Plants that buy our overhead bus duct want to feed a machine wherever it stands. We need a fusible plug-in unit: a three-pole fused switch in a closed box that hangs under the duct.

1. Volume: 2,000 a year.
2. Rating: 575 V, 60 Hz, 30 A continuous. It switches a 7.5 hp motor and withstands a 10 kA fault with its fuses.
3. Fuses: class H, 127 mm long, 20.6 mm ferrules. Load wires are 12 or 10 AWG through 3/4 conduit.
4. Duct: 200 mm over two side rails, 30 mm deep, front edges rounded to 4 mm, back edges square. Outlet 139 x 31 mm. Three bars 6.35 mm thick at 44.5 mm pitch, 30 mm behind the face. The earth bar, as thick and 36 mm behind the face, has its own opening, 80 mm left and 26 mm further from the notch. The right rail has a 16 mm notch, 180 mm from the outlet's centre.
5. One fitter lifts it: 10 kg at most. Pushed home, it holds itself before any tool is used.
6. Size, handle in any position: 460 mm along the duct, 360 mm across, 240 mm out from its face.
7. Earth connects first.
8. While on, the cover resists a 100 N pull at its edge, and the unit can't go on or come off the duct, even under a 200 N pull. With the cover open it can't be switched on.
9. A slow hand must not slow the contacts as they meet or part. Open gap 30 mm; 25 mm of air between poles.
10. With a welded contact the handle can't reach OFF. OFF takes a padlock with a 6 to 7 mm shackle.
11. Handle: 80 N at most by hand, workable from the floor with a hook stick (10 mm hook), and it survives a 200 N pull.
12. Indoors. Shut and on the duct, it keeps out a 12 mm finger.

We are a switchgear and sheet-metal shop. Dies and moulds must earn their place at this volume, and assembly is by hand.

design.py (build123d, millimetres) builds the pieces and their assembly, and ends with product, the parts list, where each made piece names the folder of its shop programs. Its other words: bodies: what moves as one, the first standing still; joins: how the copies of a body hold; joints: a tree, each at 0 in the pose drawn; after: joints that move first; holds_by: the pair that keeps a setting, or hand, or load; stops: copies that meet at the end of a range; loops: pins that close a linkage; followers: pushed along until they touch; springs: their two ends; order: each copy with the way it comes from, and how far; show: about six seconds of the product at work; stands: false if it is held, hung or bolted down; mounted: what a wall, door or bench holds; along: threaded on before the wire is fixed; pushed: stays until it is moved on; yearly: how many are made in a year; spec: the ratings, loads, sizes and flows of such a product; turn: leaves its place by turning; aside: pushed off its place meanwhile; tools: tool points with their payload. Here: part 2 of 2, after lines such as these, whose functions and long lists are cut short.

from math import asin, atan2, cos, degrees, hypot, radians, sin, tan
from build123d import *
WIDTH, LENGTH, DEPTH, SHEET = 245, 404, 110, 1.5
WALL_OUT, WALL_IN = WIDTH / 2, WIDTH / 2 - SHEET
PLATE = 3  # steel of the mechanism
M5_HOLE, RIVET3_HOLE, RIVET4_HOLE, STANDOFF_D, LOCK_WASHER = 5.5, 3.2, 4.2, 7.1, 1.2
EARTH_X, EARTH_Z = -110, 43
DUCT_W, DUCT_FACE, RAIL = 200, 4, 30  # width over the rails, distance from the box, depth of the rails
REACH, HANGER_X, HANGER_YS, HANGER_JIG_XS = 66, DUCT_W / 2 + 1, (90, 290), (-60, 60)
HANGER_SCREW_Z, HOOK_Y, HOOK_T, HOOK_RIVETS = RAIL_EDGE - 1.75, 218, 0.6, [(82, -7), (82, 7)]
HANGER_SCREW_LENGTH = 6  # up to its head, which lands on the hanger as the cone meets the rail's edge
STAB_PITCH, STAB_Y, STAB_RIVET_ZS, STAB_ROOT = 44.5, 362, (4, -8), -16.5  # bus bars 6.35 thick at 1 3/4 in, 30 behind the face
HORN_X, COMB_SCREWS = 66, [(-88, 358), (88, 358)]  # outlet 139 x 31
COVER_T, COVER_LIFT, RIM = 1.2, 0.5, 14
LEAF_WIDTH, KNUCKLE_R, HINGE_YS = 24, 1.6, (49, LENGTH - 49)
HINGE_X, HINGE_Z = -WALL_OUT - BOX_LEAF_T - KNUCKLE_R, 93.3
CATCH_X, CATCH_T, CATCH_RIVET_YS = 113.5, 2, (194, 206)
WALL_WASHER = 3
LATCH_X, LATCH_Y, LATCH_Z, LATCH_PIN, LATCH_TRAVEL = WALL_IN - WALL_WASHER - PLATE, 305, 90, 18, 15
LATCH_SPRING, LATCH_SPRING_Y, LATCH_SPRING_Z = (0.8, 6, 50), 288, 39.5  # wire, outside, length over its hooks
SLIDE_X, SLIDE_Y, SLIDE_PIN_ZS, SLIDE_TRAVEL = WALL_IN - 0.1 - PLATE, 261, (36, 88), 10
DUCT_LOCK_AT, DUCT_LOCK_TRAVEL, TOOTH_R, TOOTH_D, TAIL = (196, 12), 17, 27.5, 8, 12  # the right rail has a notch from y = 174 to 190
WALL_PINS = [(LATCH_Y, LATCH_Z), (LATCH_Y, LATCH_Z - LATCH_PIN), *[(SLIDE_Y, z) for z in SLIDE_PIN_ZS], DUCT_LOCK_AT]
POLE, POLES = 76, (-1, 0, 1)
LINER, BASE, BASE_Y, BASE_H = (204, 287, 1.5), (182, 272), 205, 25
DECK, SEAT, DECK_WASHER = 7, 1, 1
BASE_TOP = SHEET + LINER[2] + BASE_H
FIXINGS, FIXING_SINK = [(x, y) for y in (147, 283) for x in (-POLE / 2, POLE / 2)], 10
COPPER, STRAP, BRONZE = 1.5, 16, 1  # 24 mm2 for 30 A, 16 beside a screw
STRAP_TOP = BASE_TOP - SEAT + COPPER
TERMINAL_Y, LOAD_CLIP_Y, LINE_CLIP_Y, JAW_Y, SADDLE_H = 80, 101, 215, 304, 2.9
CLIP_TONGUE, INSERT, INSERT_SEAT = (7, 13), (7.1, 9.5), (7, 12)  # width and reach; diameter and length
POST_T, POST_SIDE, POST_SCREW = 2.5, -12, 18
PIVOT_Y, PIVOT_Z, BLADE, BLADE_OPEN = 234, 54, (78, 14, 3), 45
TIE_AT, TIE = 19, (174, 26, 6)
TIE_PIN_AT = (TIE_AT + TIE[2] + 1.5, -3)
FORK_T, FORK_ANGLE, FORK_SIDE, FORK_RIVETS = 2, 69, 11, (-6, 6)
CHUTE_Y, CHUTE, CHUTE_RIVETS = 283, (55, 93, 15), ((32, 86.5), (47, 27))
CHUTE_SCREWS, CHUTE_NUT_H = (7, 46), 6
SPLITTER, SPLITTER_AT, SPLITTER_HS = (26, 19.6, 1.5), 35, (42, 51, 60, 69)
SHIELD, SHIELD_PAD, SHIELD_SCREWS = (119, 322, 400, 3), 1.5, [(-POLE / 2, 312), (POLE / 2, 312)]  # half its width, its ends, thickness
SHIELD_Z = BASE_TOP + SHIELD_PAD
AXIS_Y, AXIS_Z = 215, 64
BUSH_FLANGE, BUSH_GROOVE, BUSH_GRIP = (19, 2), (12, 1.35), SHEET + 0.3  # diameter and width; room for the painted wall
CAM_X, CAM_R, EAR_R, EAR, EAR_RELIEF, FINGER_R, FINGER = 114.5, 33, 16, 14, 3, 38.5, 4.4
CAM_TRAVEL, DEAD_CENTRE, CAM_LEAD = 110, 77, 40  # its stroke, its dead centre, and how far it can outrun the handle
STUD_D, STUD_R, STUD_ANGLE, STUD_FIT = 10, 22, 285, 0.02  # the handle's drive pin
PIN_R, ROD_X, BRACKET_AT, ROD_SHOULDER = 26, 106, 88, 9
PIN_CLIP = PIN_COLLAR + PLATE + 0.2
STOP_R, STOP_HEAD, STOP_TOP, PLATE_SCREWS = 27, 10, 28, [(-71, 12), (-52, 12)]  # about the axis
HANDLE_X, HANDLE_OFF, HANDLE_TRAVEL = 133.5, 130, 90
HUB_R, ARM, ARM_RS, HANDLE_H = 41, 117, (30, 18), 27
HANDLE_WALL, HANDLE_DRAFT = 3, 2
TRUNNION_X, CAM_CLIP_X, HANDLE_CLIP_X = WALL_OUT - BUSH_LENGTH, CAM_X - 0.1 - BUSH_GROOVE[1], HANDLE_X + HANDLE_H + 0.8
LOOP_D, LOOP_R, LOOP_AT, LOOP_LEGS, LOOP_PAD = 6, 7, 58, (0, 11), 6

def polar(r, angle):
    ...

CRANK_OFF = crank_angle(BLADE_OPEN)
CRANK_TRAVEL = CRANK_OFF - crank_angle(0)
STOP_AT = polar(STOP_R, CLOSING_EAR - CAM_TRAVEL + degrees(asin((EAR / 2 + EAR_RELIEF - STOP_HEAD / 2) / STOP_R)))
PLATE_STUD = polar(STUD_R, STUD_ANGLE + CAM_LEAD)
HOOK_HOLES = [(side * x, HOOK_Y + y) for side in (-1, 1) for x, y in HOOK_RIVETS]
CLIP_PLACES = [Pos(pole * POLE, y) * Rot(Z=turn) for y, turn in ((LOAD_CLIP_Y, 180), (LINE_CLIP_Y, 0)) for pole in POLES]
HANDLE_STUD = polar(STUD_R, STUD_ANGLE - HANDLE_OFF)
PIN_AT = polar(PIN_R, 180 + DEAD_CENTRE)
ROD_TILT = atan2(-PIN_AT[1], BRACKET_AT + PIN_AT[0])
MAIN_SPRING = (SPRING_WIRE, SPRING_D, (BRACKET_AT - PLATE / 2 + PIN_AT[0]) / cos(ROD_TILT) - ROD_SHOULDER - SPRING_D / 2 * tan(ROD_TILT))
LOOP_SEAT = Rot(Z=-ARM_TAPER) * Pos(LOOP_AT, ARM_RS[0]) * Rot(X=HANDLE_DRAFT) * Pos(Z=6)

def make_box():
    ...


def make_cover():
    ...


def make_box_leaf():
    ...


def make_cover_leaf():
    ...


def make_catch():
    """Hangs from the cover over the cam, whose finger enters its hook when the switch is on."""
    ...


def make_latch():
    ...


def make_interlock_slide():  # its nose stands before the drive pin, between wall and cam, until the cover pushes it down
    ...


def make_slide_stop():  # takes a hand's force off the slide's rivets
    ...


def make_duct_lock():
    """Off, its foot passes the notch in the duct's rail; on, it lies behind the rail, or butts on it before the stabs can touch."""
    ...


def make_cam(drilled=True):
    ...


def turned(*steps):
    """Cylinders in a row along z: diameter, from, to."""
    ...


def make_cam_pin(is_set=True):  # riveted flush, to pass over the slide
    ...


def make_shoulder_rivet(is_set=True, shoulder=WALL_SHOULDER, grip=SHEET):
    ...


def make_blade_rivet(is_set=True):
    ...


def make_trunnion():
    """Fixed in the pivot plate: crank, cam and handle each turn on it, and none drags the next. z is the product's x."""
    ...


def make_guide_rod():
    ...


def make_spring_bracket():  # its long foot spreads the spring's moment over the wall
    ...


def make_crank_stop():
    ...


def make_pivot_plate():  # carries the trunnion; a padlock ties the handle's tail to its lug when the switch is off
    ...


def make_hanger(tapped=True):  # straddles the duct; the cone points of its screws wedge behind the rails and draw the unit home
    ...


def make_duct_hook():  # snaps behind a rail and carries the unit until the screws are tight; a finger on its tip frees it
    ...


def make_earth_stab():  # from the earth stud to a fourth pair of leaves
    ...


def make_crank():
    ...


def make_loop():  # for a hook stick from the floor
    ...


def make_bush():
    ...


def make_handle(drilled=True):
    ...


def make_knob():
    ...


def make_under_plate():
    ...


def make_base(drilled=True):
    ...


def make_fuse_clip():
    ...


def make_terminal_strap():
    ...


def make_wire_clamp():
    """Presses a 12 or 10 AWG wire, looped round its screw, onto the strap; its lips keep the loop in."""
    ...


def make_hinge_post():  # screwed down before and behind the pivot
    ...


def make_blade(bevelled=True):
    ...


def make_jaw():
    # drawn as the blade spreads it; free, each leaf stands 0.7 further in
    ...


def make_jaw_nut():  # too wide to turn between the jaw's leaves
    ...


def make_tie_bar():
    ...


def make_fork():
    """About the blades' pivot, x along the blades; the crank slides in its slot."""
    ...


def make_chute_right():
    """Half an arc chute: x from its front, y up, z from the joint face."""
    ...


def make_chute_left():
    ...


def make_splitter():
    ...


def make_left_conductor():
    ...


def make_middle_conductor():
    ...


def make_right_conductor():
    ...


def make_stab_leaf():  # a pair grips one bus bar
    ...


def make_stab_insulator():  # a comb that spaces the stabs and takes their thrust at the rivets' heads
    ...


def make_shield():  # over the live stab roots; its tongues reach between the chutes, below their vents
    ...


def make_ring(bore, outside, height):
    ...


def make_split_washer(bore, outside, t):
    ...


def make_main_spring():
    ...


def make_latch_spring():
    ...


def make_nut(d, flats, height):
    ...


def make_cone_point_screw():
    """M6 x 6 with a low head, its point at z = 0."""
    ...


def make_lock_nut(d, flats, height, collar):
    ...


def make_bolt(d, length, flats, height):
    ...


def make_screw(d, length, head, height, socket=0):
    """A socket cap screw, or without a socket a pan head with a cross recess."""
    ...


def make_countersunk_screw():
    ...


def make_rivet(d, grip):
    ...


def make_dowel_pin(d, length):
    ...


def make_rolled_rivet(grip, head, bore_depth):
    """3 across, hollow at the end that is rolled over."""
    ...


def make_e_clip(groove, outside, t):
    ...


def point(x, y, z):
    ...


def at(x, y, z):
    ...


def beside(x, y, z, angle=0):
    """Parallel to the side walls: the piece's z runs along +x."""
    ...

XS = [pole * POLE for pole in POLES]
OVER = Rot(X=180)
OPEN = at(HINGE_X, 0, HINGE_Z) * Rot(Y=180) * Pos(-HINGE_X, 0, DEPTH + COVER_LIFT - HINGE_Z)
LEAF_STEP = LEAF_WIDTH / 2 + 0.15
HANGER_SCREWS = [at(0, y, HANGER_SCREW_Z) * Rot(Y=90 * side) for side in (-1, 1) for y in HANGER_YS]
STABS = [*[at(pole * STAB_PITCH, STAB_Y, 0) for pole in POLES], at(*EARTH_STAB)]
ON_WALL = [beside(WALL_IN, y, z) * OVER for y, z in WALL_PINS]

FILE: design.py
CLIPS = [at(0, 0, STRAP_TOP) * place for place in CLIP_PLACES]
POSTS = [at(x, PIVOT_Y + POST_SCREW, STRAP_TOP) for x in XS]
UNDER_DECK = Pos(Z=BASE_TOP - DECK - DECK_WASHER - STRAP_TOP) * OVER
TERMINALS = [at(x, TERMINAL_Y, STRAP_TOP) for x in XS]
JAWS = [at(x, JAW_Y, STRAP_TOP) for x in XS]
CHUTES = [beside(x, CHUTE_Y, BASE_TOP) for x in XS]
BLADES = [beside(x, PIVOT_Y, PIVOT_Z, BLADE_OPEN) for x in XS]
FORKS = [beside(side * POLE / 2, PIVOT_Y, PIVOT_Z, BLADE_OPEN) for side in (-1, 1)]
CAM = beside(CAM_X, AXIS_Y, AXIS_Z)
AXIS = beside(0, AXIS_Y, AXIS_Z)
GUIDE = beside(ROD_X, AXIS_Y + PIN_AT[0], AXIS_Z + PIN_AT[1], 180 - degrees(ROD_TILT))
SPRING_SEAT = GUIDE * Pos(X=ROD_SHOULDER) * Rot(0, 90, 90)
HANDLE = beside(HANDLE_X, AXIS_Y, AXIS_Z, HANDLE_OFF)
EARTH = at(EARTH_X, LENGTH - SHEET, EARTH_Z) * Rot(X=90)

if __name__ == "__main__":
    lock_nut3, lock_nut5, deck_washer = make_lock_nut(3, 5.5, 2.4, 1.6), make_lock_nut(5, 8, 4.7, 1.5), make_ring(5.3, 15, DECK_WASHER)
    nut4, nut5, nut6, thin_nut, lock_nut6 = make_nut(4, 7, 3.2), make_nut(5, 8, 4.7), make_nut(6, 10, 5.2), make_nut(6, 10, 3), make_lock_nut(6, 10, 5.2, 1.8)
    screw4, screw5, bolt6, plate_screw = make_screw(4, 20, 8, 3.1), make_screw(5, 16, 9.5, 3.7), make_bolt(6, 20, 10, 4), make_screw(5, 14, 9.5, 2.75, 3)
    short_screw5, insert, wall_washer = make_screw(5, 12, 9.5, 3.7), make_ring(5, *INSERT), make_ring(6.2, 12, WALL_WASHER)
    washer6, lock_washer, wave_washer = make_ring(6.4, 12, 1.6), make_ring(5.3, 11, LOCK_WASHER), make_ring(6.4, 12, 0.5)
    box_leaf, cover_leaf, hanger, standoff, hook = make_box_leaf(), make_cover_leaf(), make_hanger(), make_ring(5, STANDOFF_D, 10), make_duct_hook()
    fuse_clip, strap, wire_clamp, post, blade, jaw = make_fuse_clip(), make_terminal_strap(), make_wire_clamp(), make_hinge_post(), make_blade(), make_jaw()
    chute_left, chute_right, splitter, stab_leaf, fork = make_chute_left(), make_chute_right(), make_splitter(), make_stab_leaf(), make_fork()
    shoulder_rivet, blade_rivet, spring_pin, bush_clip = make_shoulder_rivet(), make_blade_rivet(), make_ring(1.8, 3, 16), make_e_clip(12, 23, 1.3)
    hinge_pin, chute_rivet = make_rolled_rivet(48.5, (5.5, 0.9), 1.5), make_rolled_rivet(2 * CHUTE[2], (4.5, 0.5), 32)
    catch_rivet, hook_rivet, fork_rivet, stab_rivet = make_rivet(3, 3.2), make_rivet(3, 2.1), make_rivet(4, 8), make_rivet(4, 3.5)
    assembly = Compound(children=[
        at(0, 0, 0) * make_box(),  # Box-1
        *[at(HINGE_X, y + side * LEAF_STEP, HINGE_Z) * Rot(-90, 0, 90) * box_leaf for y, side in zip(HINGE_YS, (-1, 1))],  # Box leaf
        *[at(HINGE_X, y - side * LEAF_STEP, HINGE_Z) * Rot(90, 0, -90) * cover_leaf for y, side in zip(HINGE_YS, (-1, 1))],  # Cover leaf
        *[at(HINGE_X, y + side * (LEAF_STEP + LEAF_WIDTH / 2), HINGE_Z) * Rot(X=-90 * side) * hinge_pin for y, side in zip(HINGE_YS, (-1, 1))],  # Hinge pin
        OPEN * make_cover(),  # Cover-1
        OPEN * Pos(CATCH_X, AXIS_Y) * make_catch(),  # Catch-1
        *[OPEN * Pos(CATCH_X, y, COVER_T) * catch_rivet for y in CATCH_RIVET_YS],  # Catch rivet
        *[at(0, y, 0) * hanger for y in HANGER_YS],  # Hanger
        *[place * Pos(Z=HANGER_X + DUCT_FACE - HANGER_SCREW_LENGTH) * make_cone_point_screw() for place in HANGER_SCREWS],  # Hanger screw
        *[at(0, HOOK_Y, 0) * Rot(Z=turn) * hook for turn in (180, 0)],  # Duct hook
        *[at(x, y, SHEET) * hook_rivet for x, y in HOOK_HOLES],  # Hook rivet
        at(EARTH_X, LENGTH, 0) * make_earth_stab(),  # Earth stab-1
        EARTH * Pos(Z=-SHEET - COPPER) * OVER * bolt6,  # Earth stud-1
        *[EARTH * Pos(Z=z) * nut6 for z in (0, 8.4)],  # Earth nut
        *[EARTH * Pos(Z=z) * washer6 for z in (5.2, 6.8)],  # Earth washer
        beside(LATCH_X, *DUCT_LOCK_AT, -DUCT_LOCK_TRAVEL) * make_duct_lock(),  # Duct lock-1
        beside(WALL_IN, 0, 0) * make_slide_stop(),  # Slide stop-1
        beside(LATCH_X, LATCH_Y, LATCH_Z) * make_latch(),  # Latch-1
        beside(SLIDE_X, SLIDE_Y, 0) * make_interlock_slide(),  # Interlock slide-1
        at(LATCH_X + PLATE / 2, LATCH_SPRING_Y, LATCH_SPRING_Z) * make_latch_spring(),  # Latch spring-1
        *[place * shoulder_rivet for place in ON_WALL],  # Shoulder rivet
        *[beside(SLIDE_X if y == SLIDE_Y else WALL_IN, y, z) * OVER * wall_washer for y, z in WALL_PINS],  # Wall washer
        *[at(x, y, 0) * standoff for x, y in FIXINGS],  # Standoff
        at(0, 0, SHEET) * make_under_plate(),  # Under plate-1
        at(0, 0, BASE_TOP - BASE_H) * make_base(),  # Base-1
        *[at(x, y, BASE_TOP - FIXING_SINK) * lock_washer for x, y in FIXINGS],  # Base washer
        *[at(x, y, BASE_TOP - FIXING_SINK + LOCK_WASHER) * screw5 for x, y in FIXINGS],  # Base screw
        *[place * Pos(Z=-COPPER) * strap for place in TERMINALS],  # Terminal strap
        *[place * Pos(Z=-COPPER) * OVER * insert for place in TERMINALS],  # Terminal insert
        *[place * wire_clamp for place in TERMINALS],  # Wire clamp
        *[place * Pos(Z=SADDLE_H) * short_screw5 for place in TERMINALS],  # Terminal screw
        *[at(x, PIVOT_Y, STRAP_TOP - POST_T) * post for x in XS],  # Hinge post
        *[place * UNDER_DECK * Pos(Z=LOCK_WASHER) * screw5 for place in POSTS],  # Post screw
        *[place * nut5 for place in POSTS],  # Post nut
        *[place * fuse_clip for place in CLIPS],  # Fuse clip
        *[place * Pos(Z=BRONZE + LOCK_WASHER) * short_screw5 for place in CLIPS],  # Clip screw
        *[place * seat * lock_washer for places, seat in ((CLIPS, Pos(Z=BRONZE)), (POSTS + JAWS, UNDER_DECK)) for place in places],  # Spring washer
        *[place * UNDER_DECK * OVER * deck_washer for place in POSTS + JAWS],  # Deck washer
        *[place * Pos(Z=-t) * OVER * insert for place, t in zip(CLIPS, [COPPER] * 3 + [POST_T] * 3)],  # Clip insert
        *[place * jaw for place in JAWS],  # Jaw
        *[place * UNDER_DECK * Pos(Z=LOCK_WASHER) * screw5 for place in JAWS],  # Jaw screw
        *[place * Pos(Z=BRONZE) * make_jaw_nut() for place in JAWS],  # Jaw nut
        JAWS[0] * Pos(Z=-COPPER) * make_left_conductor(),  # Left conductor-1
        JAWS[1] * Pos(Z=-COPPER) * make_middle_conductor(),  # Middle conductor-1
        JAWS[2] * Pos(Z=-COPPER) * make_right_conductor(),  # Right conductor-1
        *[place * Rot(Z=turn) * stab_leaf for turn in (0, 180) for place in STABS],  # Stab leaf
        *[place * Pos(COPPER / 2 + BRONZE, 0, z) * Rot(Y=90) * stab_rivet for z in STAB_RIVET_ZS for place in STABS],  # Stab rivet
        at(0, 0, 0) * make_stab_insulator(),  # Stab insulator-1
        *[at(x, y, -DUCT_FACE) * OVER * make_countersunk_screw() for x, y in COMB_SCREWS],  # Insulator screw
        *[at(x, y, SHEET) * lock_nut3 for x, y in COMB_SCREWS],  # Insulator nut
        at(0, 0, SHIELD_Z) * make_shield(),  # Shield-1
        *[at(x, y, SHIELD_Z) * OVER * insert for x, y in SHIELD_SCREWS],  # Shield insert
        *[at(x, y, SHIELD_Z + SHIELD[3]) * lock_washer for x, y in SHIELD_SCREWS],  # Shield washer
        *[at(x, y, SHIELD_Z + SHIELD[3] + LOCK_WASHER) * short_screw5 for x, y in SHIELD_SCREWS],  # Shield screw
        *[place * chute_left for place in CHUTES],  # Chute left
        *[place * chute_right for place in CHUTES],  # Chute right
        *[at(x, CHUTE_Y + SPLITTER_AT, BASE_TOP + h) * splitter for h in SPLITTER_HS for x in XS],  # Splitter
        *[place * Pos(*hole, CHUTE[2]) * chute_rivet for hole in CHUTE_RIVETS for place in CHUTES],  # Chute rivet
        *[at(x, CHUTE_Y + y, BASE_TOP + CHUTE_NUT_H) * nut4 for y in CHUTE_SCREWS for x in XS],  # Chute nut
        *[at(x, CHUTE_Y + y, BASE_TOP - DECK) * OVER * make_split_washer(4.1, 7.6, 0.9) for y in CHUTE_SCREWS for x in XS],  # Chute washer
        *[at(x, CHUTE_Y + y, BASE_TOP - DECK - 0.9) * OVER * screw4 for y in CHUTE_SCREWS for x in XS],  # Chute screw
        *[place * blade for place in BLADES],  # Blade
        *[place * Pos(Z=BLADE[2] / 2) * OVER * blade_rivet for place in BLADES],  # Blade rivet
        *[place * Pos(Z=-BLADE[2] / 2) * OVER * wave_washer for place in BLADES],  # Wave washer
        BLADES[1] * Pos(X=TIE_AT) * Rot(Y=90) * make_tie_bar(),  # Tie bar-1
        *[place * Pos(*TIE_PIN_AT, -8) * spring_pin for place in BLADES],  # Spring pin
        *[place * fork for place in FORKS],  # Fork
        *[place * Pos(TIE_AT + TIE[2], v) * Rot(Y=90) * fork_rivet for place in FORKS for v in FORK_RIVETS],  # Fork rivet
        at(0, AXIS_Y, AXIS_Z) * Rot(X=CRANK_OFF) * make_crank(),  # Crank-1
        AXIS * Pos(Z=-WALL_OUT) * make_bush(),  # Bush-1
        *[beside(x, AXIS_Y, AXIS_Z, turn) * bush_clip for x, turn in ((BUSH_GRIP - WALL_OUT, -90), (CAM_CLIP_X, 155))],  # Bush clip
        AXIS * Pos(Z=WALL_OUT) * make_pivot_plate(),  # Pivot plate-1
        AXIS * make_trunnion(),  # Trunnion-1
        AXIS * Pos(Z=WALL_OUT + PLATE) * make_nut(14, 21, 7),  # Trunnion nut-1
        at(WALL_IN, AXIS_Y, AXIS_Z) * make_crank_stop(),  # Crank stop-1
        *[AXIS * Pos(*place, WALL_IN - PLATE) * OVER * plate_screw for place in PLATE_SCREWS],  # Plate screw
        AXIS * Pos(*PLATE_STUD, WALL_IN) * turned((5, 0, 12)),  # Plate stud-1
        *[AXIS * Pos(*place, WALL_OUT + PLATE) * lock_nut5 for place in (*PLATE_SCREWS, PLATE_STUD)],  # Plate nut
        AXIS * Pos(*STOP_AT, WALL_IN) * OVER * make_screw(6, 12, STOP_HEAD, 6, 5),  # Stop screw-1
        AXIS * Pos(*STOP_AT, WALL_OUT + PLATE) * lock_nut6,  # Stop nut-1
        CAM * make_cam(),  # Cam-1
        CAM * Pos(*PIN_AT) * OVER * make_cam_pin(),  # Cam pin-1
        CAM * Pos(*PIN_AT, -PIN_CLIP) * Rot(Y=180) * make_e_clip(5, 11, 0.7),  # Pin clip-1
        GUIDE * make_guide_rod(),  # Guide rod-1
        SPRING_SEAT * make_main_spring(),  # Main spring-1
        beside(WALL_IN, AXIS_Y - BRACKET_AT + PLATE / 2, AXIS_Z) * make_spring_bracket(),  # Spring bracket-1
        HANDLE * Pos(*HANDLE_STUD, 20) * OVER * make_dowel_pin(STUD_D, 40),  # Drive pin-1
        HANDLE * Pos(Z=HANDLE_H) * make_ring(10.5, 20, 0.5),  # Handle washer-1
        beside(HANDLE_CLIP_X, AXIS_Y, AXIS_Z, -90) * make_e_clip(8, 16, 1),  # Handle clip-1
        HANDLE * make_handle(),  # Handle-1
        HANDLE * Pos(ARM, 0, HANDLE_H) * make_knob(),  # Knob-1
        HANDLE * Pos(ARM, 0, HANDLE_H - HANDLE_WALL) * OVER * make_split_washer(8.1, 14.8, 2),  # Knob washer-1
        HANDLE * Pos(ARM, 0, HANDLE_H - HANDLE_WALL - 2) * OVER * make_screw(8, 20, 13, 8, 6),  # Knob screw-1
        HANDLE * LOOP_SEAT * make_loop(),  # Loop-1
        HANDLE * LOOP_SEAT * Rot(X=-90) * thin_nut,  # Loop nut-1
        HANDLE * LOOP_SEAT * Pos(Y=-LOOP_PAD) * Rot(X=90) * lock_nut6,  # Loop lock nut-1
    ])


def copies(name, *numbers):
    return [f"{name}-{n}" for n in numbers]


def every(name, count):
    return copies(name, *range(1, count + 1))


def put(what, way=None, travel=40):
    return {"put": [what] if isinstance(what, str) else what, **({"from": list(way), "travel": travel} if way else {})}


def way(place, *direction):
    """A direction of a placed piece, in the product's frame."""
    return (place * Pos(*direction)).position - place.position


def stroke(handle, cam, seconds):
    return {"move": {"handle": handle, "cam": cam - handle}, "seconds": seconds}


def made(material, finish, *names, **more):
    return {name: {"folder": name.lower().replace(" ", "_"), "material": material, "finish": finish, **more} for name in names}


def bought(standard, *names, **more):
    return {name: {"bought": standard, **more} for name in names}


ABOVE, BELOW, LEFT, RIGHT, NEAR, FAR = (0, 0, 1), (0, 0, -1), (-1, 0, 0), (1, 0, 0), (0, -1, 0), (0, 1, 0)
PAINT, CONDUCTORS = "#667064 paint", ["Left conductor-1", "Middle conductor-1", "Right conductor-1", "Earth stab-1"]
INSERTS = every("Terminal insert", 3) + every("Clip insert", 6) + every("Shield insert", 2)
ALONG_BLADE, ALONG_ROD, ALONG_LOOP = way(BLADES[0], 1, 0, 0), way(GUIDE, 1, 0, 0), way(HANDLE * LOOP_SEAT, 0, 1, 0)
ALONG_FORK = Vector(0, *polar(1, FORK_ANGLE + BLADE_OPEN))
TRIPPED, RELEASED = DEAD_CENTRE + 5, DEAD_CENTRE - 5  # the spring has overcome its friction
SWITCH_ON = [stroke(TRIPPED, TRIPPED, 1), stroke(TRIPPED, CAM_TRAVEL, 0.1), stroke(HANDLE_TRAVEL, CAM_TRAVEL, 0.3)]
SWITCH_OFF = [stroke(CAM_TRAVEL - CAM_LEAD, CAM_TRAVEL, 0.3), stroke(RELEASED - CAM_LEAD, RELEASED, 0.6), stroke(RELEASED - CAM_LEAD, RELEASED - CAM_LEAD, 0.1), stroke(0, 0, 0.2)]

product = {
    "name": "Fusible busway plug-in unit, 30 A, 575 V, three poles",
    "yearly": 2000,
    "pieces": {
        **made("steel DC01", PAINT, "Box", "Cover", "Box leaf", "Cover leaf"),
        **made("mild steel S235", PAINT, "Spring bracket", "Hanger", "Pivot plate", "Slide stop"),
        **made("steel DC01", "zinc steel", "Splitter"),
        **made("structural steel S355", "zinc steel", "Catch"),
        **made("bolt steel 23MnB4", "zinc steel", "Loop", "Crank"),
        **made("steel C45", "zinc steel", "Cam", "Duct lock"),
        **made("steel C45", "blackened steel", "Duct hook", flexible=True),
        **made("mild steel S235", "zinc steel", "Latch", "Interlock slide", "Guide rod", "Jaw nut", "Crank stop"),
        **made("steel C45", "blackened steel", "Fork"),
        **made("cold-heading steel C10C", "zinc steel", "Shoulder rivet", set=True),
        **made("mild steel S235", "zinc steel", "Cam pin", set=True),
        **made("brass C260", "tin", "Blade rivet", set=True),
        **made("brass C260", "tin", "Wire clamp"),
        **made("brass C360", "brass", "Bush", "Trunnion"),
        **made("copper ETP", "tin", "Blade", "Hinge post", "Terminal strap", "Earth stab"),
        **made("copper ETP", "dark grey epoxy", "Left conductor", "Middle conductor", "Right conductor"),
        **made("phosphor bronze", "tin", "Fuse clip", "Jaw", "Stab leaf"),
        **made("spring steel", "blackened steel", "Main spring", "Latch spring"),
        **made("aluminium A380", "#6e6052 paint", "Handle"),
        **made("aluminium 6061-T6", "#6e6052 paint", "Knob"),
        **made("BMC", "#7c3324 plastic", "Base", "Stab insulator"),
        **made("BMC", "#48444a plastic", "Chute left", "Chute right"),
        **made("GPO-3 laminate", "#8a3420 plastic", "Tie bar", "Shield"),
        **made("vulcanised fibre", "black plastic", "Under plate"),
        **bought("ISO7045 M5x16", "Post screw", "Jaw screw"),
        **bought("ISO7045 M5x12", "Terminal screw", "Clip screw", "Shield screw"),
        **bought("ISO7045 M5x16", "Base screw", finish="blackened steel"),
        **bought("ISO7045 M4x20", "Chute screw"),
        **bought("ISO10642 M3x12", "Insulator screw"),
        **bought("ISO7380 M5x14", "Plate screw"),
        **bought("ISO4762 M6x12", "Stop screw"),
        **bought("ISO4762 M8x20", "Knob screw"),
        **bought("ISO4017 M6x20", "Earth stud"),
        **bought("ISO10511 M3", "Insulator nut"),
        **bought("ISO7040 M5", "Plate nut"),
        **bought("ISO7040 M6", "Stop nut", "Loop lock nut"),
        **bought("ISO4032 M4", "Chute nut"),
        **bought("ISO4032 M5", "Post nut"),
        **bought("ISO4032 M6", "Earth nut", finish="brass"),
        **bought("ISO4035 M6", "Loop nut"),
        **bought("ISO4035 M14x1.5", "Trunnion nut"),
        **bought("ISO7089 M6", "Earth washer"),
        **bought("DIN137 M6", "Wave washer"),
        **bought("DIN137 M10", "Handle washer"),
        **bought("DIN6799 12", "Bush clip"),
        **bought("DIN6799 8", "Handle clip"),
        **bought("DIN6799 5", "Pin clip"),
        **bought("STANDOFF M5x10", "Standoff"),
        **bought("STUD M5x12", "Plate stud"),
        **bought("RIVET 3x2.1", "Hook rivet"),
        **bought("RIVET 3x3.2", "Catch rivet"),
        **bought("RIVET 4x8", "Fork rivet"),
        **bought("RIVET 4x3.5", "Stab rivet", finish="copper"),
        **bought("conical spring washer M5, DIN 6796, 5.3 x 11 x 1.2", "Spring washer", "Base washer", "Shield washer", material="spring steel", finish="zinc steel", grams=0.7),
        **bought("spring lock washer M4, DIN 127 B, 4.1 x 7.6 x 0.9", "Chute washer", material="spring steel", finish="zinc steel", grams=0.2),
        **bought("spring lock washer M8, DIN 127 B, 8.1 x 14.8 x 2", "Knob washer", material="spring steel", finish="zinc steel", grams=1.6),
        **bought("large or penny washer ISO7093 M5, 15 x 1, zinc steel", "Deck washer", material="zinc steel", finish="zinc steel", grams=1.2),
        **bought("slotted spring pin ISO 8752 3 x 16, heavy duty, 6.32 kN", "Spring pin", material="spring steel", finish="blackened steel", grams=0.5, flexible=True),  # 3.4 free, drawn closed
        **bought("spacer ring 6.2 x 12 x 3, steel, faced to 0.05", "Wall washer", material="zinc steel", finish="zinc steel", grams=2),
        **bought("hardened dowel pin 10 m6 x 40, steel, ISO 8734", "Drive pin", material="hardened steel, 60 HRC", finish="ground steel", grams=24.7),
        **bought("semi-tubular rivet 3 x 50, oval head, steel, grips 48.5", "Hinge pin", material="zinc steel", finish="zinc steel", grams=2.9, set=True),
        **bought("tubular rivet 3 x 0.5 x 32, DIN 7340, brass, grips 30", "Chute rivet", material="brass", finish="brass", grams=1.1, set=True),
        **bought("knurled press-in insert for thermosets M5, 7.1 x 9.5, brass", "Terminal insert", "Clip insert", "Shield insert", material="brass", finish="brass", grams=1.6,
                 threads=[{"male": False, "d": 5, "pitch": 0.8, "from": [0, 0, 0], "to": [0, 0, INSERT[1]]}]),
        **bought("low head socket screw M6 x 6 with cone point and nylon patch, to drawing", "Hanger screw", material="hardened steel, 45 HRC", finish="blackened steel", grams=3.2,
                 threads=[{"male": True, "d": 6, "pitch": 1, "from": [0, 0, 2], "to": [0, 0, HANGER_SCREW_LENGTH]}]),
    },
    "bodies": {
        "frame": ["Box-1"],
        "cover": ["Cover-1", "Catch-1", *every("Cover leaf", 2), *every("Catch rivet", 2)],
        "latch": ["Latch-1"],
        "interlock": ["Interlock slide-1"],
        "handle": ["Handle-1", "Knob-1", "Knob screw-1", "Loop-1", "Knob washer-1", "Loop nut-1", "Loop lock nut-1", "Drive pin-1"],
        "cam": ["Cam-1", "Cam pin-1", "Pin clip-1"],
        "duct lock": ["Duct lock-1"],
        "guide rod": ["Guide rod-1", "Main spring-1"],  # the spring rides on the rod and rocks on the bracket
        "crank": ["Crank-1"],
        "blades": [*every("Blade", 3), "Tie bar-1", *every("Spring pin", 3), *every("Fork", 2), *every("Fork rivet", 4)],
    },
    "joins": [
        *[[name, "Box-1", "weld"] for name in [*every("Box leaf", 2), *every("Hanger", 2), "Spring bracket-1", "Slide stop-1"]],  # spot welds
        *[[name, "Cover-1", "weld"] for name in every("Cover leaf", 2)],  # spot welds
        *[[name, "Box-1", "press"] for name in [*every("Standoff", 4), "Plate stud-1"]],
        *[[name, "Base-1", "press"] for name in INSERTS],
        ["Drive pin-1", "Handle-1", "press"],
        *[[name, "Box-1", "stake"] for name in every("Shoulder rivet", 5)],
        *[[f"Blade rivet-{n}", f"Hinge post-{n}", "stake"] for n in (1, 2, 3)],
        *[[f"Spring pin-{n}", f"Blade-{n}", "press"] for n in (1, 2, 3)],
        ["Cam pin-1", "Cam-1", "stake"],
    ],
    "joints": [
        {"name": "latch", "type": "hinge", "on": "frame", "moves": "latch", "at": point(LATCH_X, LATCH_Y, LATCH_Z), "axis": LEFT, "range": [0, LATCH_TRAVEL]},
        {"name": "interlock", "type": "slide", "on": "frame", "moves": "interlock", "at": point(SLIDE_X, SLIDE_Y, AXIS_Z), "axis": BELOW, "range": [0, SLIDE_TRAVEL]},
        {"name": "cover", "type": "hinge", "on": "frame", "moves": "cover", "at": point(HINGE_X, HINGE_YS[0], HINGE_Z), "axis": FAR, "range": [0, 180],
         "after": {"latch": LATCH_TRAVEL, "interlock": SLIDE_TRAVEL}, "holds_by": "hand"},  # 180 is shut; the cover itself pushes latch and slide aside
        {"name": "handle", "type": "hinge", "on": "frame", "moves": "handle", "at": HANDLE.position, "axis": LEFT, "range": [0, HANDLE_TRAVEL],
         "after": {"interlock": SLIDE_TRAVEL, "cam": 0}, "holds_by": ["Handle washer-1", "Handle-1"]},
        {"name": "cam", "type": "hinge", "on": "handle", "moves": "cam", "at": CAM.position, "axis": LEFT, "range": [0, CAM_LEAD],
         "after": {"interlock": SLIDE_TRAVEL, "handle": CAM_TRAVEL - CAM_LEAD}},  # how far it is ahead of the handle; both turn on the trunnion
        {"name": "guide rod", "type": "hinge", "on": "cam", "moves": "guide rod", "at": GUIDE.position, "axis": LEFT},
        {"name": "duct lock", "type": "hinge", "on": "frame", "moves": "duct lock", "at": point(LATCH_X, *DUCT_LOCK_AT), "axis": RIGHT, "range": [0, DUCT_LOCK_TRAVEL],
         "holds_by": ["Duct lock-1", "Cam-1"]},
        {"name": "crank", "type": "hinge", "on": "frame", "moves": "crank", "at": AXIS.position, "axis": LEFT, "range": [0, CRANK_TRAVEL + 1],
         "holds_by": ["Crank-1", "Cam-1"]},  # an ear holds it one way, its stop or the forks the other
        {"name": "blades", "type": "hinge", "on": "frame", "moves": "blades", "at": point(0, PIVOT_Y, PIVOT_Z), "axis": LEFT, "range": [0, BLADE_OPEN],
         "holds_by": ["Wave washer-1", "Blade-1"]},  # pivots, jaws and cam are greased
    ],
    "stops": [
        {"joint": "cover", "at": 0, "between": ["Cover-1", "Box leaf-1"]},
        {"joint": "cover", "at": 180, "between": ["Cover-1", "Box-1"]},
        *[{"joint": "latch", "at": end, "between": ["Latch-1", "Shoulder rivet-2"]} for end in (0, LATCH_TRAVEL)],
        *[{"joint": "interlock", "at": end, "between": ["Interlock slide-1", "Shoulder rivet-3"]} for end in (0, SLIDE_TRAVEL)],
        *[{"joint": "handle", "at": end, "between": ["Drive pin-1", "Pivot plate-1"]} for end in (0, HANDLE_TRAVEL)],
        {"joint": "cam", "at": 0, "between": ["Cam-1", "Drive pin-1"]},
        {"joint": "cam", "at": CAM_LEAD, "between": ["Cam-1", "Stop screw-1"]},
        *[{"joint": "duct lock", "at": end, "between": ["Duct lock-1", "Box-1"]} for end in (0, DUCT_LOCK_TRAVEL)],
        {"joint": "crank", "at": 0, "between": ["Crank-1", "Crank stop-1"]},
    ],
    "loops": [{"type": "slot", "between": ["guide rod", "frame"], "at": point(ROD_X, AXIS_Y - BRACKET_AT, AXIS_Z), "axis": RIGHT, "along": ALONG_ROD}],
    "followers": [{"joint": "crank", "between": ["Crank-1", "Cam-1"], "pushed": True}, {"joint": "blades", "between": ["Fork-1", "Crank-1"], "pushed": True},
                  {"joint": "duct lock", "between": ["Duct lock-1", "Cam-1"], "pushed": True}],
    "springs": [
        {"copy": "Main spring-1", "from": ["guide rod", SPRING_SEAT.position], "to": ["frame", (SPRING_SEAT * Pos(Z=MAIN_SPRING[2])).position]},
        {"copy": "Latch spring-1", "from": ["interlock", point(LATCH_X + PLATE / 2, LATCH_SPRING_Y, LATCH_SPRING_Z)],
         "to": ["latch", point(LATCH_X + PLATE / 2, LATCH_SPRING_Y, LATCH_SPRING_Z + LATCH_SPRING[2])]},
    ],
    "order": [
        put("Box-1"), put(every("Standoff", 4), BELOW), put("Plate stud-1", LEFT), put(every("Box leaf", 2), LEFT), put(every("Hanger", 2), BELOW),
        put(["Spring bracket-1", "Slide stop-1"], LEFT), put(every("Duct hook", 2), BELOW), put(every("Hook rivet", 4), ABOVE, 130),
        put(copies("Wall washer", 1, 2, 5), LEFT), put(["Latch-1", "Interlock slide-1"], LEFT), put(copies("Wall washer", 3, 4), LEFT),
        {"put": ["Duct lock-1"], "path": [[0, -2, -10], [0, 0, -100]]}, put(every("Shoulder rivet", 5), LEFT), put("Latch spring-1", LEFT),
        *[{"group": f"stab {n}", "steps": [put(CONDUCTORS[n - 1]), put(f"Stab leaf-{n}", RIGHT), put(f"Stab leaf-{n + 4}", LEFT),
                                           put(copies("Stab rivet", n, n + 4), RIGHT)]} for n in (1, 2, 3, 4)],
        *[{"group": f"blade {n}", "steps": [put(f"Hinge post-{n}"), put(f"Blade-{n}", LEFT), put(f"Wave washer-{n}", LEFT),
                                            put(f"Blade rivet-{n}", LEFT)]} for n in (1, 2, 3)],
        *[{"group": f"chute {n}", "steps": [put(f"Chute left-{n}"), put(copies("Splitter", n, n + 3, n + 6, n + 9), RIGHT), put(copies("Chute nut", n, n + 3), RIGHT),
                                            put(f"Chute right-{n}", RIGHT), put(copies("Chute rivet", n, n + 3), RIGHT)]} for n in (1, 2, 3)],
        {"group": "tie", "steps": [put("Tie bar-1"), put(every("Fork", 2), -ALONG_BLADE), put(every("Fork rivet", 4), ALONG_BLADE),  # pinned on the bench, it spaces the posts
                                   *[step for n, side in ((2, RIGHT), (1, LEFT), (3, RIGHT)) for step in (put(f"@blade {n}", -ALONG_BLADE, 90), put(f"Spring pin-{n}", side))]]},
        {"group": "switch", "steps": [
            put("Base-1"), put(INSERTS, ABOVE), put(every("Terminal strap", 3), ABOVE), put("@tie", ABOVE),
            put(every("Fuse clip", 6), ABOVE, 80), put(every("Spring washer", 6), ABOVE), put(every("Clip screw", 6), ABOVE, 60),
            put(every("Deck washer", 6), BELOW), put(copies("Spring washer", *range(7, 13)), BELOW), put(every("Post nut", 3), FAR), put(every("Post screw", 3), BELOW),
            put(every("Wire clamp", 3), ABOVE), put(every("Terminal screw", 3), ABOVE),
            *[put(f"@stab {n}", ABOVE, 90) for n in (1, 2, 3)], put(every("Jaw", 3), ABOVE), put(every("Jaw nut", 3), FAR), put(every("Jaw screw", 3), BELOW),
            *[{"put": [f"@chute {n}"], "path": [[0, 0, 40], [0, 40, 0], [0, 0, 60]]} for n in (1, 2, 3)], put(every("Chute washer", 6), BELOW), put(every("Chute screw", 6), BELOW)]},
        {"put": ["Under plate-1"], "path": [[0, 0, 12], [-6, 0, 0], [0, 0, 120]]}, put("@switch", ABOVE, 190),
        put(every("Base washer", 4), ABOVE, 130), put(every("Base screw", 4), ABOVE, 130),
        {"put": ["Stab insulator-1"], "path": [[0, -15, 0], [0, 0, -60]]}, put(every("Insulator screw", 2), BELOW), put(every("Insulator nut", 2), ABOVE, 130),
        put("Shield-1", ABOVE, 130), put(every("Shield washer", 2), ABOVE, 130), put(every("Shield screw", 2), ABOVE, 130),
        put("Stop screw-1", LEFT, 30), put("Crank-1", ALONG_FORK, 70),
        {"group": "cam", "steps": [put("Cam-1"), put("Cam pin-1", LEFT)]}, {"put": ["@cam"], "path": [[-3, 0, 0], [0, -6, 0], [0, 0, 100]], "aside": {"Crank-1": [-10, 0, 0]}},
        {"group": "pivot", "steps": [put("Pivot plate-1"), put("Trunnion-1", LEFT, 50), put("Trunnion nut-1", RIGHT, 50)]}, put("@pivot", RIGHT),
        put("Bush-1", LEFT), put("Bush clip-1", ABOVE, 70), put("Bush clip-2", (0, *polar(1, -25)), 22),
        put(["Stop nut-1", "Plate nut-3"], RIGHT),
        {"group": "spring", "steps": [put("Guide rod-1"), put("Main spring-1", ALONG_ROD, 100)]},
        {"put": ["@spring"], "turn": {"at": point(ROD_X, AXIS_Y - BRACKET_AT, AXIS_Z), "axis": way(GUIDE, 0, -1, 0), "angle": 5.5}, "path": [ALONG_ROD * -15 + (-1.4, 0, 0), [-1, 0, 17], [0, -30, 26], [0, 0, 60]]},
        put("Pin clip-1", FAR, 15), put("Crank stop-1", ABOVE, 60), put(every("Plate screw", 2), LEFT), put(every("Plate nut", 2), RIGHT),
        {"group": "handle", "steps": [put("Handle-1"), put("Drive pin-1", LEFT), put("Knob-1", RIGHT), put("Knob washer-1", LEFT), put("Knob screw-1", LEFT),
                                      {"group": "loop", "steps": [put("Loop-1"), put("Loop nut-1", -ALONG_LOOP, 20)]},
                                      put("@loop", ALONG_LOOP), put("Loop lock nut-1", -ALONG_LOOP, 12)]},
        put("@handle", RIGHT, 50), put("Handle washer-1", RIGHT), put("Handle clip-1", ABOVE, 20),
        put("@stab 4", FAR), put("Earth stud-1", FAR), put("Earth nut-1", NEAR, 20), put("Earth washer-1", NEAR, 20), put("Earth washer-2", NEAR, 20), put("Earth nut-2", NEAR, 20),
        *[put(copies("Hanger screw", *pair), side) for pair, side in (((1, 2), LEFT), ((3, 4), RIGHT))],
        {"group": "cover", "steps": [put("Cover-1"), put(every("Cover leaf", 2), ABOVE), put("Catch-1", ABOVE), put(every("Catch rivet", 2), BELOW)]},
        put("@cover", LEFT), put("Hinge pin-1", NEAR, 80), put("Hinge pin-2", FAR, 80),
    ],
    "show": [
        {"move": {"interlock": SLIDE_TRAVEL}, "seconds": 0.3}, *SWITCH_ON, *SWITCH_OFF,
        {"move": {"latch": LATCH_TRAVEL}, "seconds": 0.3}, {"move": {"cover": 180}, "seconds": 1.6}, {"move": {"latch": 0}, "seconds": 0.2}, *SWITCH_ON,
    ],
    "stands": False,
    "mounted": every("Hanger", 2),
    "spec": {
        # On the duct, with cover shut, conduit and fuses fitted; fault and impulse ratings are those of its class, not type-tested
        "volts": 575, "amps": 30, "hz": 60, "ka": 10, "bil_kv": 6, "watts_lost": 15, "cooling": "AN", "ip": 20, "grams": 8350,
        "mates": [["Fuse clip-2", "class H holder 30 A 600 V"], ["Stab leaf-2", "bus bar 6.35 at 44.5"], ["Hanger-1", "bus duct 200"], ["Box-1", "conduit hole 3/4"]],
        "swap": {"pull": ABOVE, "grip": "Box-1", "release": "switch off, hanger screws and duct hooks", "live": True, "tools": True},
        "work": [{"drive": "handle", "by": "hand", "out": "blades", "travel": BLADE_OPEN, "newtons": 1900}],
        "loads": [{"joint": "handle", "newtons": 200}],
    },
}
